Our blood laboratories separate white cells by layering each sample onto a heavy liquid with a pipette, which is slow and often spoiled by mixing. We want a single-use, pre-filled 50 ml density gradient tube that removes this step.

1. Volume: 200,000 a year.
2. Contents: at least 15 ml of separation medium (1.077 g/ml), with room for at least 25 ml of sample.
3. Loading: the user pours the sample straight in, and it must not mix into the medium.
4. Separation: cells up to 20 µm must be able to reach the bottom during a spin at 1,000 x g in a swing-out bucket.
5. Pouring off: when the tube is tipped over, the upper liquid leaves, while the medium and the cells below stay behind.
6. Fit: our racks, blocks and buckets take a closed height of 115 mm and a barrel of up to 29.3 mm in 29.8 mm holes. The bucket seat fits a cone 15 mm high, from 27.6 mm down to a 6 mm tip. Rack pitch is 36 mm. Grippers take closures 34 to 35.5 mm across and 12 to 14 mm high.
7. Reading: contents visible, with 1 ml divisions from 10 to 40 ml.
8. Closure: holds a 95 kPa pressure difference for air freight. A gloved hand opens it within two turns, at no more than 0.7 N m.
9. Environment: dry parts sterilised by gamma rays; twelve months filled at 4 to 40 °C; outside wiped with 70% ethanol. No glue or metal may touch the sample.
10. Cost: dry parts, made and assembled, under EUR 0.60 a tube, tooling apart.
11. Maker: a cleanroom plastics moulder. Its presses run one plastic at a time, and one operator looks after assembly.

---

**What has to hold the two liquids apart**

The sample must land on something that breaks its fall, dense cells must pass through it, and the medium must stay under it when the tube is upside down. Inverted, about 42 mm of medium hangs above the barrier: 1,077 x 9.81 x 0.042 = 0.44 kPa. The liquid stays only if air cannot break in through a wet hole, which takes 4 x surface tension / hole width.

A moulded plate with 1 mm holes would be cheapest. With 0.05 N/m it resists 4 x 0.05 / 0.001 = 0.2 kPa, so it would empty. A woven mesh with 40 µm pores resists 5 kPa, about ten times the head, and its pores are twice the size of the largest cell. I choose polyester cloth, 0.1 mm thick.

**Where the mesh sits**

The seat and the holes fix the outside of the tube. With a 0.9 mm wall, the cone holds 3.1 ml and the barrel adds about 14.2 ml up to a height of 42 mm. The ring that carries the mesh takes up some 0.4 ml of this, so just under 17 ml fits beneath. A 17 ml dose would only just cover the mesh, and a short dose or a slightly wide bore would leave air beneath it. The dose is therefore 17.5 ml, an allowance of 3% for both. From there to the 50 ml mark there is room for 32.5 ml of sample.

**Holding a ring in a plain bore**

At 1,000 x g the ring, about 0.8 g, pulls down with 8 N when dry. Polypropylene is lighter than the medium, so when submerged it floats up with about 1.5 N. Legs standing on the cone would carry the first load but not the second, and would leave the edge unsealed. A step in the bore has the same two faults.

The bore needs draft anyway, so I use it as a wedge. It narrows by 0.019 mm per millimetre of depth, from 27.7 mm at the mouth to 26.3 mm at the mesh. The ring's flange has the same taper and is 0.5 mm larger than the bore at its place. It drops in freely, touches 26 mm above its seat (0.5 / 0.019) and is pressed the rest of the way.

In the spin the liquid pushes the wall outward. At the ring the pressure is about 0.56 MPa, so hoop stress is 0.56 x 13.6 / 0.9 = 8.5 MPa. With a modulus of 0.8 to 1.3 GPa the bore grows by 0.17 to 0.28 mm. About half of the fresh squeeze remains.

**Few ledges for cells, no trapped air**

The ring is one moulding round the mesh. Two nested rings that clamp the cloth would need a second mould and another assembly step, which the cost aim and the single operator speak against.

The mesh spans an 18 mm opening. Outside the upper collar, the flange's top slopes inward to twelve ports, 1 mm square, which the same mesh covers. Cells that settle beside the wall go down there, and air trapped under the flange comes up. Inside the collar, eight notches drain the gutter onto the mesh. The port grooves would leave only 0.2 mm of collar wall, so each has a rib behind it that brings this to about 0.7 mm at the foot.

**A clear barrel for the spin**

Filled to the 50 ml mark, the liquid stands 86 mm above the barrel's foot, which at 1,000 x g gives about 0.85 MPa. The thinnest barrel wall is under a volume tick, where 0.8 mm is left. At the foot the pressure alone gives 0.85 x 13.35 / 0.8 = 14 MPa, against a yield near 30 for clear medical polypropylene. Polystyrene is clearer, but breaks at about 2% strain, and the pressed ring keeps the wall stretched by an estimated 1.2% for months.

The tube is injection moulded with its gate on the flat tip. One core forms the whole bore, so no parting line crosses either seal. Short split jaws form the neck thread. The ticks are engraved 0.1 mm deep in the barrel. Polypropylene shrinks by about 1.5%, or 0.2 mm on the radius, so once the core is drawn the barrel comes free of a one-piece cavity.

The ring displaces about 0.9 ml, so on a scale made for the plain tube the ticks above it would read that much high. They therefore stand 0.9 ml / 5.7 cm² = 1.6 mm higher, and those beside the ring rise by a share of this. Numerals for 10, 20, 30 and 40 ml are pad-printed beside the long ticks, on a flame-treated wall so that the ink holds; they are not in the model yet.

**Closing in little more than a turn**

The thread is 7.5 mm long. A single start of 2 mm pitch would take 3.75 turns. Three starts give a 6 mm lead and 1.25 turns. On a 31 mm mean diameter the lead angle is 3.5 degrees, shallow enough for friction to lock it.

A separate liner would seal, but adds a piece and a step. Instead the cap has a plug lip whose bead is 0.3 mm larger than the bore. The bead meets the chamfered mouth a little over half a turn before the stop. Pressure inside the tube pushes the lip outward onto its seat. The rim then meets the cap's ceiling, which is the stop.

The cap is injection moulded in HDPE, soft enough for the lip to yield. In the mould the bead is an undercut of 0.25 mm, a strain of about 1.8%. The inner core draws first, which leaves the lip room to bend inward as the threaded sleeve unscrews. Outside, 72 ribs stand 0.3 to 0.4 mm proud for a gloved grip.

**Order of assembly**

Mesh discs are die-cut from bought cloth and laid in the ring's mould. The tube gets its numerals, then tube, ring and cap are sterilised. The medium is dosed first and each fill checked by weight, then the ring is pressed in, narrow collar first, so that air leaves through the dry mesh. A mandrel that stops on the tube's rim sets the depth, so it is not left to the operator. The cap is screwed on last. There is no glue, weld or screw.

**Check against the brief**

*Contents:* met, with 17.5 ml of medium against 15, and room for 32.5 ml of sample against 25.

*Loading without mixing:* to be tested with real samples.

*Cells to the bottom:* the 40 µm pores pass 20 µm cells. Yield is to be tested, as cells may stay on the ring's narrow flat tops, in its gutter and between its ports.

*Pouring off:* missed for the medium above the mesh, as told at the end. Beneath it, 5 kPa against 0.44 kPa by calculation; to be tested.

*Spin:* to be tested. The barrel's foot sees 14 MPa, under half of yield. At the ring, the fresh wedge alone puts about 1.2% x 1.3 GPa = 16 MPa in the wall, and the spin adds up to 8.5: about 24 MPa at worst, against 30. The ring's hold is to be tested too.

*Fit:* met. Height is 115 mm, the cone is 15 mm high, from 27.6 to 6 mm, the barrel has 0.5 mm of play in a 29.8 mm hole, and the cap is 34.6 x 12.6 mm, which leaves 1.4 mm between neighbours. The barrel's top is drawn at the full 29.3 mm, so its tolerance must run downward only.

*Reading:* met. There is a tick at every millilitre from 5 to 45, and at 50, placed to allow for the ring's volume. The printed numerals from 10 to 40 have yet to be drawn.

*95 kPa:* the stresses are low. The barrel sees 0.095 x 14.2 / 0.8 = 1.7 MPa. The cap's top, 1.6 mm thick at the gate dimple, sees about 1.24 x 0.095 x 15.1² / 1.6² = 10.5 MPa, against about 25 for HDPE. Tightness is to be tested.

*Opening:* 1.25 turns of the two allowed, met. Torque is estimated at 0.45 N m against 0.7; to be tested.

*Sterilising, wiping and contact:* no glue or metal, met. Gamma dose and ethanol wipe are to be tested on moulded parts, with the numerals printed.

*Twelve months at 4 to 40 °C:* missed. This is the weakest point: the ring's squeeze relaxes in storage, and the spin needs about half of it. Polypropylene held under strain for a year usually loses more than half of its stress. Before release the ring must therefore get a lasting hold that does not rest on its squeeze, which the model does not have. To be worked out is how it bears 8 N down and 1.5 N up and keeps the edge sealed, in a bore that one core can still form. Spinning aged tubes must then prove the full twelve months. Water loss through the wall, which makes the medium denser and uses up its surplus, must be worked out too.

*Volume and cost:* moulds suit 200,000 a year. Cost is not costed, and must be before release, against EUR 0.60 a tube; the one-piece ring and the liner-free cap serve it, but the printed numerals add to it, and the ring's lasting hold may too.

*Maker:* each moulding is of one plastic, met. Whether one operator can keep up with assembly is to be worked out.

A second miss stays open: the 0.5 ml of medium that keeps air from under the mesh stands above it, so this surplus may mix with the sample and pours off with it. Cells that settle beneath also push their own volume of medium up through the mesh. The buyer must be asked how much may leave.

design.py (build123d, millimetres) builds the pieces and their assembly, and ends with product, the parts list, where each made piece names the folder of its shop programs. Its other words: bodies: what moves as one, the first standing still; joins: how the copies of a body hold; joints: a tree, each at 0 in the pose drawn; holds_by: the pair that keeps a setting, or hand, or load; stops: copies that meet at the end of a range; order: each copy with the way it comes from, and how far; show: about six seconds of the product at work; stands: false if it is held, hung or bolted down; comes_out: pulls right out; tube: a soft hose that may be pinched shut; yearly: how many are made in a year; spec: the ratings, loads, sizes and flows of such a product; fills: oil, gas, sand, potting or vacuum in a vessel, not drawn.

FILE: design.py
from math import hypot, pi, radians, tan

from build123d import *


HEIGHT = 115
DRAFT = 0.6  # degrees, on cap and ring
LEAN = tan(radians(DRAFT))
ROOT_R = 0.3  # in inside corners

# Cap
CAP_D = 34.6
CAP_H = 12.6
CAP_TOP = 2
CAP_EDGE = 0.5
BAND_H = 1.2
BAND_STEP = 0.4
BAND_EDGE = 0.3
RIBS = 72
RIB_FOOT_R = 0.55
RIB_TOP_R = 0.45
RIB_SUNK = 0.15
RIB_L = 11.1
FIELD_D = 31.4
FIELD_DEPTH = 0.15
DIMPLE_D = 2.8
DIMPLE_DEPTH = 0.4
PIP_D = 1
SKIRT_BORE = 32.1
LIP_H = 4.5
LIP_WALL = 0.8
LIP_LAND = 0.5  # the bead that seals
LIP_SQUEEZE = 0.3  # of the bead in the mouth, on the diameter
LIP_RELIEF = (0.25, 0.8)  # behind the bead, across and along
LIP_BEVEL = (0.3, 1)  # across, along
CAP_Z = HEIGHT - CAP_H
CEILING = CAP_H - CAP_TOP

# Tube: "tube 50" of laboratory racks, blocks and centrifuge buckets
TUBE_H = HEIGHT - CAP_TOP
WALL = 0.9
TIP_D = 6
TIP_EDGE = 1
KNEE_R = 1
CONE_H = 15
SHOULDER_D = 27.6
NECK_D = 29.3  # of the barrel under the thread, and of the rim over it
NECK_H = 9.5
MOUTH_BEVEL = (0.3, 0.6)  # across, along
CONE_SLOPE = (SHOULDER_D - TIP_D) / 2 / CONE_H
TAPER = (NECK_D - SHOULDER_D) / 2 / (TUBE_H - NECK_H - CONE_H)
FLOOR_R = TIP_D / 2 + WALL * (CONE_SLOPE - hypot(1, CONE_SLOPE))
KNEE_Z = CONE_H + WALL * (hypot(1, CONE_SLOPE) - 1) / (CONE_SLOPE - TAPER)  # where cone and barrel meet inside

# Neck thread: the maker's own 31.8 x 2, three starts, right hand, of a shallow round form
THREAD_D = 31.8
CREST_D = 30.2  # over the truncated crests in the cap, which drop past the rim with 0.45 a side
PITCH = 2
STARTS = 3
TURNS = 1.25
THREAD_FLANK = 0.5
RUN_OUT = 0.5  # of the cap's thread beyond the neck's
LEAD = STARTS * PITCH
THREAD_FOOT = TUBE_H - NECK_H
THREAD_TOP = THREAD_FOOT + TURNS * LEAD

# Graduation: volumes in ml; lengths and directions of ticks in degrees
TICK_R = 0.25
TICK_DEPTH = 0.1
FIRST_ML, LAST_FINE_ML, FULL_ML, LONG_EVERY = 5, 45, 50, 5
SHORT_TICK, LONG_TICK = 32, 50
CONE_TICKS = {0.5: 34, 1: 50, 2: 66}
CONE_TICKS_AT = -90
SCALE_AT = -25
RING_ML = 0.9  # that the carrier ring displaces
BESIDE_RING = (15.2, 18.6)  # contents when the liquid stands at the ring's foot and at its top

# Carrier ring: heights from the middle of the mesh
RING_Z = 42
RING_WALL = 1
SPOUT_D = 20
SPOUT_END = -4
COLLAR_D = 24.4
COLLAR_TOP = 4
FLANGE_FOOT = -0.6
FLANGE_TOP = 1.6
FLANGE_BEVEL = (0.3, 0.7)  # across, along
FLANGE_LAND = 0.2
FLANGE_SQUEEZE = 0.5  # in the plain bore, on the diameter: more than the barrel swells in the spin
MOAT_Z = 1  # where the flange's top, sloping inward, meets the collar
MOAT_R = 0.2
GUTTER_Z = 0.6
RING_EDGE = 0.3
PORTS = 12
PORT_CIRCLE = 23.8
PORT_W = 1
COLLAR_RIB = (0.5, 2.2)  # behind each port: proud, wide
NOTCHES = 8
NOTCH_W = 0.8
NOTCH_DEPTH = 0.8
RING_AT = -10  # degrees
RING_H = COLLAR_TOP - SPOUT_END

# Mesh
MESH_D = 25.8
MESH_T = 0.1

# Separation medium: 0.5 more than just covers the mesh, so that no air stays beneath
MEDIUM_ML = 17.5

ON_FLOOR = (Align.CENTER, Align.CENTER, Align.MIN)


def outside(z):
    """Radius of the tube at height z."""
    return SHOULDER_D / 2 + (z - CONE_H) * (TAPER if z > CONE_H else CONE_SLOPE)


def bore(z):
    """Radius inside the barrel at height z."""
    return SHOULDER_D / 2 - WALL + (z - CONE_H) * TAPER


def level(ml):
    """Height at which that much liquid stands in the plain tube."""
    in_cone = pi * (bore(KNEE_Z) ** 3 - FLOOR_R**3) / (3 * CONE_SLOPE)
    more = 1000 * ml - in_cone
    slope = TAPER if more > 0 else CONE_SLOPE
    radius = (bore(KNEE_Z) ** 3 + 3 * slope * more / pi) ** (1 / 3)
    return KNEE_Z + (radius - bore(KNEE_Z)) / slope


def level_with_ring(ml):
    """Height at which that much liquid stands with the carrier ring in the tube."""
    foot, top = BESIDE_RING
    return level(ml + RING_ML * min(max((ml - foot) / (top - foot), 0), 1))


def ticks():
    """Height, direction and length of each tick."""
    # The ticks follow the volume of the drafted bore, so they close up a little toward the top
    barrel = [(level_with_ring(ml), 0, SHORT_TICK if ml % LONG_EVERY else LONG_TICK) for ml in [*range(FIRST_ML, LAST_FINE_ML + 1), FULL_ML]]
    return barrel + [(level(ml), CONE_TICKS_AT, arc) for ml, arc in CONE_TICKS.items()]


def lip_bead():
    """Radius over the bead of the cap's plug lip."""
    return bore(TUBE_H - LIP_H + LIP_BEVEL[1]) + LIP_SQUEEZE / 2


def corners(sketch, *points):
    """The corners of a section at these points."""
    return [sketch.vertices().sort_by_distance(point)[0] for point in points]


def make_tube():
    under, over = THREAD_FOOT - THREAD_FLANK, THREAD_TOP + THREAD_FLANK
    lead_in = TUBE_H - MOUTH_BEVEL[1]
    with BuildPart() as tube:
        # Cone, tapered barrel and threaded neck
        with BuildSketch(Plane.XZ) as section:
            Polygon((0, 0), (TIP_D / 2, 0), (SHOULDER_D / 2, CONE_H),
                    (outside(under), under), (THREAD_D / 2, THREAD_FOOT), (THREAD_D / 2, THREAD_TOP), (NECK_D / 2, over),
                    (NECK_D / 2, TUBE_H), (bore(TUBE_H) + MOUTH_BEVEL[0], TUBE_H), (bore(lead_in), lead_in),
                    (bore(KNEE_Z), KNEE_Z), (FLOOR_R, WALL), (0, WALL), align=None)
            fillet(corners(section, (TIP_D / 2, 0), (FLOOR_R, WALL)), TIP_EDGE)
            fillet(corners(section, (bore(KNEE_Z), KNEE_Z)), KNEE_R)
            fillet(corners(section, (outside(under), under), (NECK_D / 2, over)), ROOT_R)
        revolve(axis=Axis.Z)
        # Ticks: engraved with a round bottom, and less deep than the barrel shrinks from its mould
        for z, direction, arc in ticks():
            with BuildSketch(Plane.XZ.rotated((0, 0, direction - arc / 2))), Locations((outside(z) + TICK_R - TICK_DEPTH, z)):
                Circle(TICK_R)
            revolve(axis=Axis.Z, revolution_arc=arc, mode=Mode.SUBTRACT)
    return tube.part


def make_cap():
    root = CAP_D / 2 - BAND_STEP
    thread_foot, thread_top = THREAD_FOOT - CAP_Z, THREAD_TOP + RUN_OUT - CAP_Z
    lip_end = CEILING - LIP_H
    seal_end = lip_end + LIP_BEVEL[1]
    lip_seal = lip_bead()
    lip_root = lip_seal - LIP_RELIEF[0]
    # One grip rib: tapered, with a round end
    with BuildPart() as rib:
        with BuildSketch(Plane.XZ):
            with BuildLine():
                Polyline((0, RIB_L + RIB_TOP_R), (0, 0), (RIB_FOOT_R, 0), (RIB_TOP_R, RIB_L))
                RadiusArc((RIB_TOP_R, RIB_L), (0, RIB_L + RIB_TOP_R), -RIB_TOP_R)
            make_face()
        revolve(axis=Axis.Z)
    with BuildPart() as cap:
        # Top and skirt, with a plain band at the mouth; the thread ends under a solid corner
        with BuildSketch(Plane.XZ) as section:
            Polygon((SKIRT_BORE / 2, 0), (CAP_D / 2, 0), (CAP_D / 2 - BAND_H * LEAN, BAND_H), (root - BAND_H * LEAN, BAND_H),
                    (root - CAP_H * LEAN, CAP_H), (0, CAP_H), (0, CEILING), (CREST_D / 2, CEILING),
                    (CREST_D / 2, thread_top + THREAD_FLANK), (THREAD_D / 2, thread_top),
                    (THREAD_D / 2, thread_foot), (SKIRT_BORE / 2 - thread_foot * LEAN, thread_foot - THREAD_FLANK), align=None)
            fillet(corners(section, (root, CAP_H)), CAP_EDGE)
            fillet(corners(section, (CAP_D / 2, 0)), BAND_EDGE)
            # Plug lip, whose bead seals in the tube's mouth
            Polygon((lip_root, CEILING), (lip_root - LIP_WALL - LIP_H * LEAN, CEILING), (lip_root - LIP_WALL, lip_end),
                    (lip_seal - LIP_BEVEL[0], lip_end), (lip_seal, seal_end), (lip_seal, seal_end + LIP_LAND),
                    (lip_root, seal_end + LIP_LAND + LIP_RELIEF[1]), align=None)
            fillet(corners(section, (CREST_D / 2, CEILING), (lip_root, CEILING), (lip_root - LIP_WALL, CEILING)), ROOT_R)
        revolve(axis=Axis.Z)
        # Grip ribs
        with PolarLocations(root - RIB_SUNK - BAND_H * LEAN, RIBS):
            add(Pos(0, 0, BAND_H / 2) * Rot(0, -DRAFT, 180) * rib.part)
        # Sunk field on top, and the dimple round the gate's pip
        with BuildSketch(Plane.XY.offset(CAP_H)):
            Circle(FIELD_D / 2)
            Circle(PIP_D / 2, mode=Mode.SUBTRACT)
        extrude(amount=-FIELD_DEPTH, mode=Mode.SUBTRACT)
        with BuildSketch(Plane.XY.offset(CAP_H)):
            Circle(DIMPLE_D / 2)
            Circle(PIP_D / 2, mode=Mode.SUBTRACT)
        extrude(amount=-DIMPLE_DEPTH, mode=Mode.SUBTRACT)
    return cap.part


def make_mesh():
    # Woven polyester with 40 micron pores, drawn as a plain disc
    with BuildPart() as mesh:
        with BuildSketch():
            Circle(MESH_D / 2)
        extrude(amount=MESH_T / 2, both=True)
    return mesh.part


def make_carrier_ring():
    spout, collar = SPOUT_D / 2, COLLAR_D / 2
    opening, cup = spout - RING_WALL, collar - RING_WALL
    seal_foot = FLANGE_FOOT + FLANGE_BEVEL[1]
    seal_low, seal_high = (bore(RING_Z + z) + FLANGE_SQUEEZE / 2 for z in (seal_foot, FLANGE_TOP))
    below, above, bead = (h * LEAN for h in (-SPOUT_END, COLLAR_TOP - GUTTER_Z, FLANGE_TOP))
    with BuildPart() as ring:
        # Lower collar, flange with the taper of the bore, moat, upper collar, gutter and inner bead
        with BuildSketch(Plane.XZ) as section:
            Polygon((opening + below, SPOUT_END), (spout - below, SPOUT_END), (spout, FLANGE_FOOT),
                    (seal_low - FLANGE_BEVEL[0], FLANGE_FOOT), (seal_low, seal_foot), (seal_high, FLANGE_TOP),
                    (seal_high - FLANGE_LAND, FLANGE_TOP), (collar, MOAT_Z),
                    (collar - above, COLLAR_TOP), (cup + above, COLLAR_TOP), (cup, GUTTER_Z),
                    (spout, GUTTER_Z), (spout - bead, FLANGE_TOP), (opening + bead, FLANGE_TOP), (opening, 0), align=None)
            fillet(corners(section, (collar, COLLAR_TOP), (cup, COLLAR_TOP)), RING_EDGE)
            fillet(corners(section, (spout, FLANGE_FOOT), (cup, GUTTER_Z)), ROOT_R)
            fillet(corners(section, (collar, MOAT_Z)), MOAT_R)
        revolve(axis=Axis.Z)
        # Ribs inside the upper collar
        with BuildSketch(Plane.XY.offset(GUTTER_Z)):
            with PolarLocations(cup, PORTS, start_angle=180 / PORTS):
                Rectangle(2 * COLLAR_RIB[0], COLLAR_RIB[1])
        extrude(amount=COLLAR_TOP - GUTTER_Z, taper=DRAFT)
        # Ports: grooves down the outside of the collar and through the flange, where the mesh spans them.
        # They drain the moat, and vent the room between the lower collar and the bore
        with BuildSketch():
            with PolarLocations(PORT_CIRCLE / 2, PORTS, start_angle=180 / PORTS):
                Rectangle(PORT_W, PORT_W)
        extrude(amount=COLLAR_TOP, both=True, taper=-DRAFT, mode=Mode.SUBTRACT)
        # Notches that drain the gutter through the bead
        with Locations((0, 0, GUTTER_Z)), PolarLocations(spout - RING_WALL / 2, NOTCHES):
            Box(1.5 * RING_WALL, NOTCH_W, RING_H, align=ON_FLOOR, mode=Mode.SUBTRACT)
        # Notches in the flange's lower edge, left by the lugs that centre the mesh; they end under the sealing band
        with BuildSketch(Plane.XY.offset(FLANGE_FOOT)):
            with PolarLocations(seal_low, NOTCHES):
                Rectangle(2 * RING_WALL, NOTCH_W)
            Circle(MESH_D / 2, mode=Mode.SUBTRACT)
        extrude(amount=NOTCH_DEPTH, mode=Mode.SUBTRACT)
        # Room of the mesh, whose rim is moulded in
        add(make_mesh(), mode=Mode.SUBTRACT)
    return ring.part


if __name__ == "__main__":
    assembly = Compound(children=[
        Location((0, 0, 0), (0, 0, SCALE_AT)) * make_tube(),  # Tube-1
        Location((0, 0, RING_Z), (0, 0, RING_AT)) * make_carrier_ring(),  # Carrier ring-1
        Location((0, 0, RING_Z)) * make_mesh(),  # Mesh-1
        Location((0, 0, CAP_Z)) * make_cap(),  # Cap-1
    ])

THREAD = {"d": THREAD_D, "minor": CREST_D, "pitch": PITCH, "starts": STARTS}
NECK_THREAD = {"male": True, **THREAD, "from": [0, 0, THREAD_FOOT], "to": [0, 0, THREAD_TOP]}
CAP_THREAD = {"male": False, **THREAD, "from": [0, 0, THREAD_FOOT - CAP_Z], "to": [0, 0, THREAD_TOP + RUN_OUT - CAP_Z]}
OPEN = 360 * TURNS  # here the cap leaves its thread
ON_CAP = [CAP_D / 2 - BAND_STEP, 0, CAP_Z + CAP_H / 2]
ON_BARREL = [-outside(CAP_Z - CAP_H), 0, CAP_Z - CAP_H]
SEAL = ["Cap-1", "Tube-1"]  # the plug lip in the mouth, then the ceiling on the rim
SUPPLIED_N, LOADED_N = 0.3, 0.6  # weight with the medium, and with 30 ml of sample as well
UNSCREW = {"joint": "cap", "from": 0, "to": OPEN, "grip": "Cap-1", "at": ON_CAP, "hold": "Tube-1", "by": [SEAL],
           "curve": [[0, 0], [3, 450], [15, 300], [175, 250], [215, 10], [OPEN, 5]], "source": "usual peak, drag worked"}

product = {
    "name": "Pre-filled 50 ml density gradient tube",
    "yearly": 200000,
    "pieces": {
        "Tube": {"folder": "tube", "material": "PP medical", "finish": "clear", "threads": [NECK_THREAD]},
        # The ring is unpigmented and nearly clear, with a white haze
        "Carrier ring": {"folder": "carrier_ring", "material": "PP medical", "finish": "translucent white plastic"},
        # The mesh is woven polyester monofilament
        "Mesh": {"folder": "mesh", "material": "fabric", "finish": "white plastic"},
        "Cap": {"folder": "cap", "material": "HDPE", "finish": "#b5121f plastic", "threads": [CAP_THREAD]},
    },
    "bodies": {"tube": ["Tube-1", "Carrier ring-1", "Mesh-1"], "cap": ["Cap-1"]},
    # The flange is wedged in the taper of the bore, which holds and seals it
    "joins": [["Carrier ring-1", "Mesh-1", "overmould"], ["Carrier ring-1", "Tube-1", "press"]],
    "joints": [{"name": "cap", "type": "screw", "on": "tube", "moves": "cap", "at": [0, 0, TUBE_H], "axis": [0, 0, 1],
                "pitch": LEAD, "starts": STARTS, "range": [0, OPEN], "comes_out": True, "holds_by": SEAL}],
    "stops": [{"joint": "cap", "at": 0, "between": SEAL}],
    "order": [
        {"put": ["Tube-1"]},
        # The ring is moulded round the mesh, not put on it
        {"group": "barrier", "steps": [{"put": ["Mesh-1"]}, {"put": ["Carrier ring-1"], "from": [0, 0, 1], "travel": RING_H}]},
        # The medium is dosed first, so that the air leaves through the dry mesh. A mandrel that stops on the rim sets the depth
        {"put": ["@barrier"], "from": [0, 0, 1], "travel": TUBE_H - RING_Z + RING_H},
        # The cap is screwed on for its last 7.5
        {"put": ["Cap-1"], "from": [0, 0, 1], "travel": CAP_H + 2},
    ],
    "show": [{"move": {"cap": OPEN}, "seconds": 3}, {"move": {"cap": 0}, "seconds": 3}],
    "fills": [{"in": "Tube-1", "of": "density gradient medium (polysucrose in water)", "litres": MEDIUM_ML / 1000}],
    "stands": False,
    "spec": {
        "size": [CAP_D, CAP_D, HEIGHT],
        "mates": [["Tube-1", "tube 50"]],
        "wetted": ["Tube-1", "Carrier ring-1", "Mesh-1", "Cap-1"],
        "meets": ["water", "ethanol"],  # ethanol as a wipe, outside
        "range_c": [4, 40],
        "grams": 30,
        "rcf": 1000,  # in a swing-out bucket whose seat bears on the cone
        "bar": 0.95,  # leak test of the closed tube
        "loads": [{"in": "Tube-1", "bar": 0.95}, {"joint": "cap", "newton_metres": 1},  # leak test, a firm hand
                  # At 1,000 x g: the most that the liquid presses on the barrel's foot, the ring's dry weight, and its lift when submerged
                  {"in": "Tube-1", "bar": 8.5},
                  {"on": "Carrier ring-1", "newtons": 8, "way": [0, 0, -1]}, {"on": "Carrier ring-1", "newtons": 1.5, "way": [0, 0, 1]}],
        "flows": [{"of": "water", "in": [0, 0, CAP_Z], "out": [0, 0, CONE_H]}],
        "acts": [
            {"act": "tube from hole", "mate": "tube 50 hole", "from": 0, "to": 70, "grip": "Tube-1", "at": ON_BARREL,
             "by": ["weight of tube and medium"], "curve": [[0, SUPPLIED_N], [70, SUPPLIED_N]], "source": "worked"},
            {"act": "screw cap open", **UNSCREW},
            {"act": "take the loose cap away", "mate": "bench", "from": 0, "to": 15, "grip": "Cap-1", "at": ON_CAP, "hold": "Tube-1",
             "by": ["weight of the cap"], "curve": [[0, 0.03], [15, 0.03]], "source": "worked"},
            {"act": "tilt to take the sample", "mate": "serological pipette", "from": 0, "to": 30, "grip": "Tube-1", "at": ON_BARREL,
             "by": ["weight of tube, medium and sample"], "curve": [[0, SUPPLIED_N], [30, LOADED_N]], "source": "worked"},
            {"act": "screw cap close", "joint": "cap", "from": OPEN, "to": 0, "grip": "Cap-1", "at": ON_CAP, "hold": "Tube-1",
             "by": [SEAL], "curve": [[OPEN, 5], [215, 10], [175, 250], [15, 300], [0, 600]], "source": "usual peak, drag worked"},
            {"act": "tube into centrifuge bucket", "mate": "tube 50 hole", "from": 100, "to": 0, "grip": "Cap-1", "at": ON_CAP,
             "by": ["weight of tube, medium and sample"], "curve": [[100, -LOADED_N], [0, -LOADED_N]], "source": "worked"},
            {"act": "lift from centrifuge bucket", "mate": "tube 50 hole", "from": 0, "to": 100, "grip": "Cap-1", "at": ON_CAP,
             "by": ["weight of tube, medium and sample"], "curve": [[0, LOADED_N], [100, LOADED_N]], "source": "worked"},
            {"act": "screw cap open after the spin", **UNSCREW},
            {"act": "tilt to pour off", "mate": "receiving tube", "from": 0, "to": 120, "grip": "Tube-1", "at": ON_BARREL,
             "by": ["weight of tube, medium and sample"], "curve": [[0, LOADED_N], [45, LOADED_N], [120, SUPPLIED_N]], "source": "worked"},
        ],
    },
}
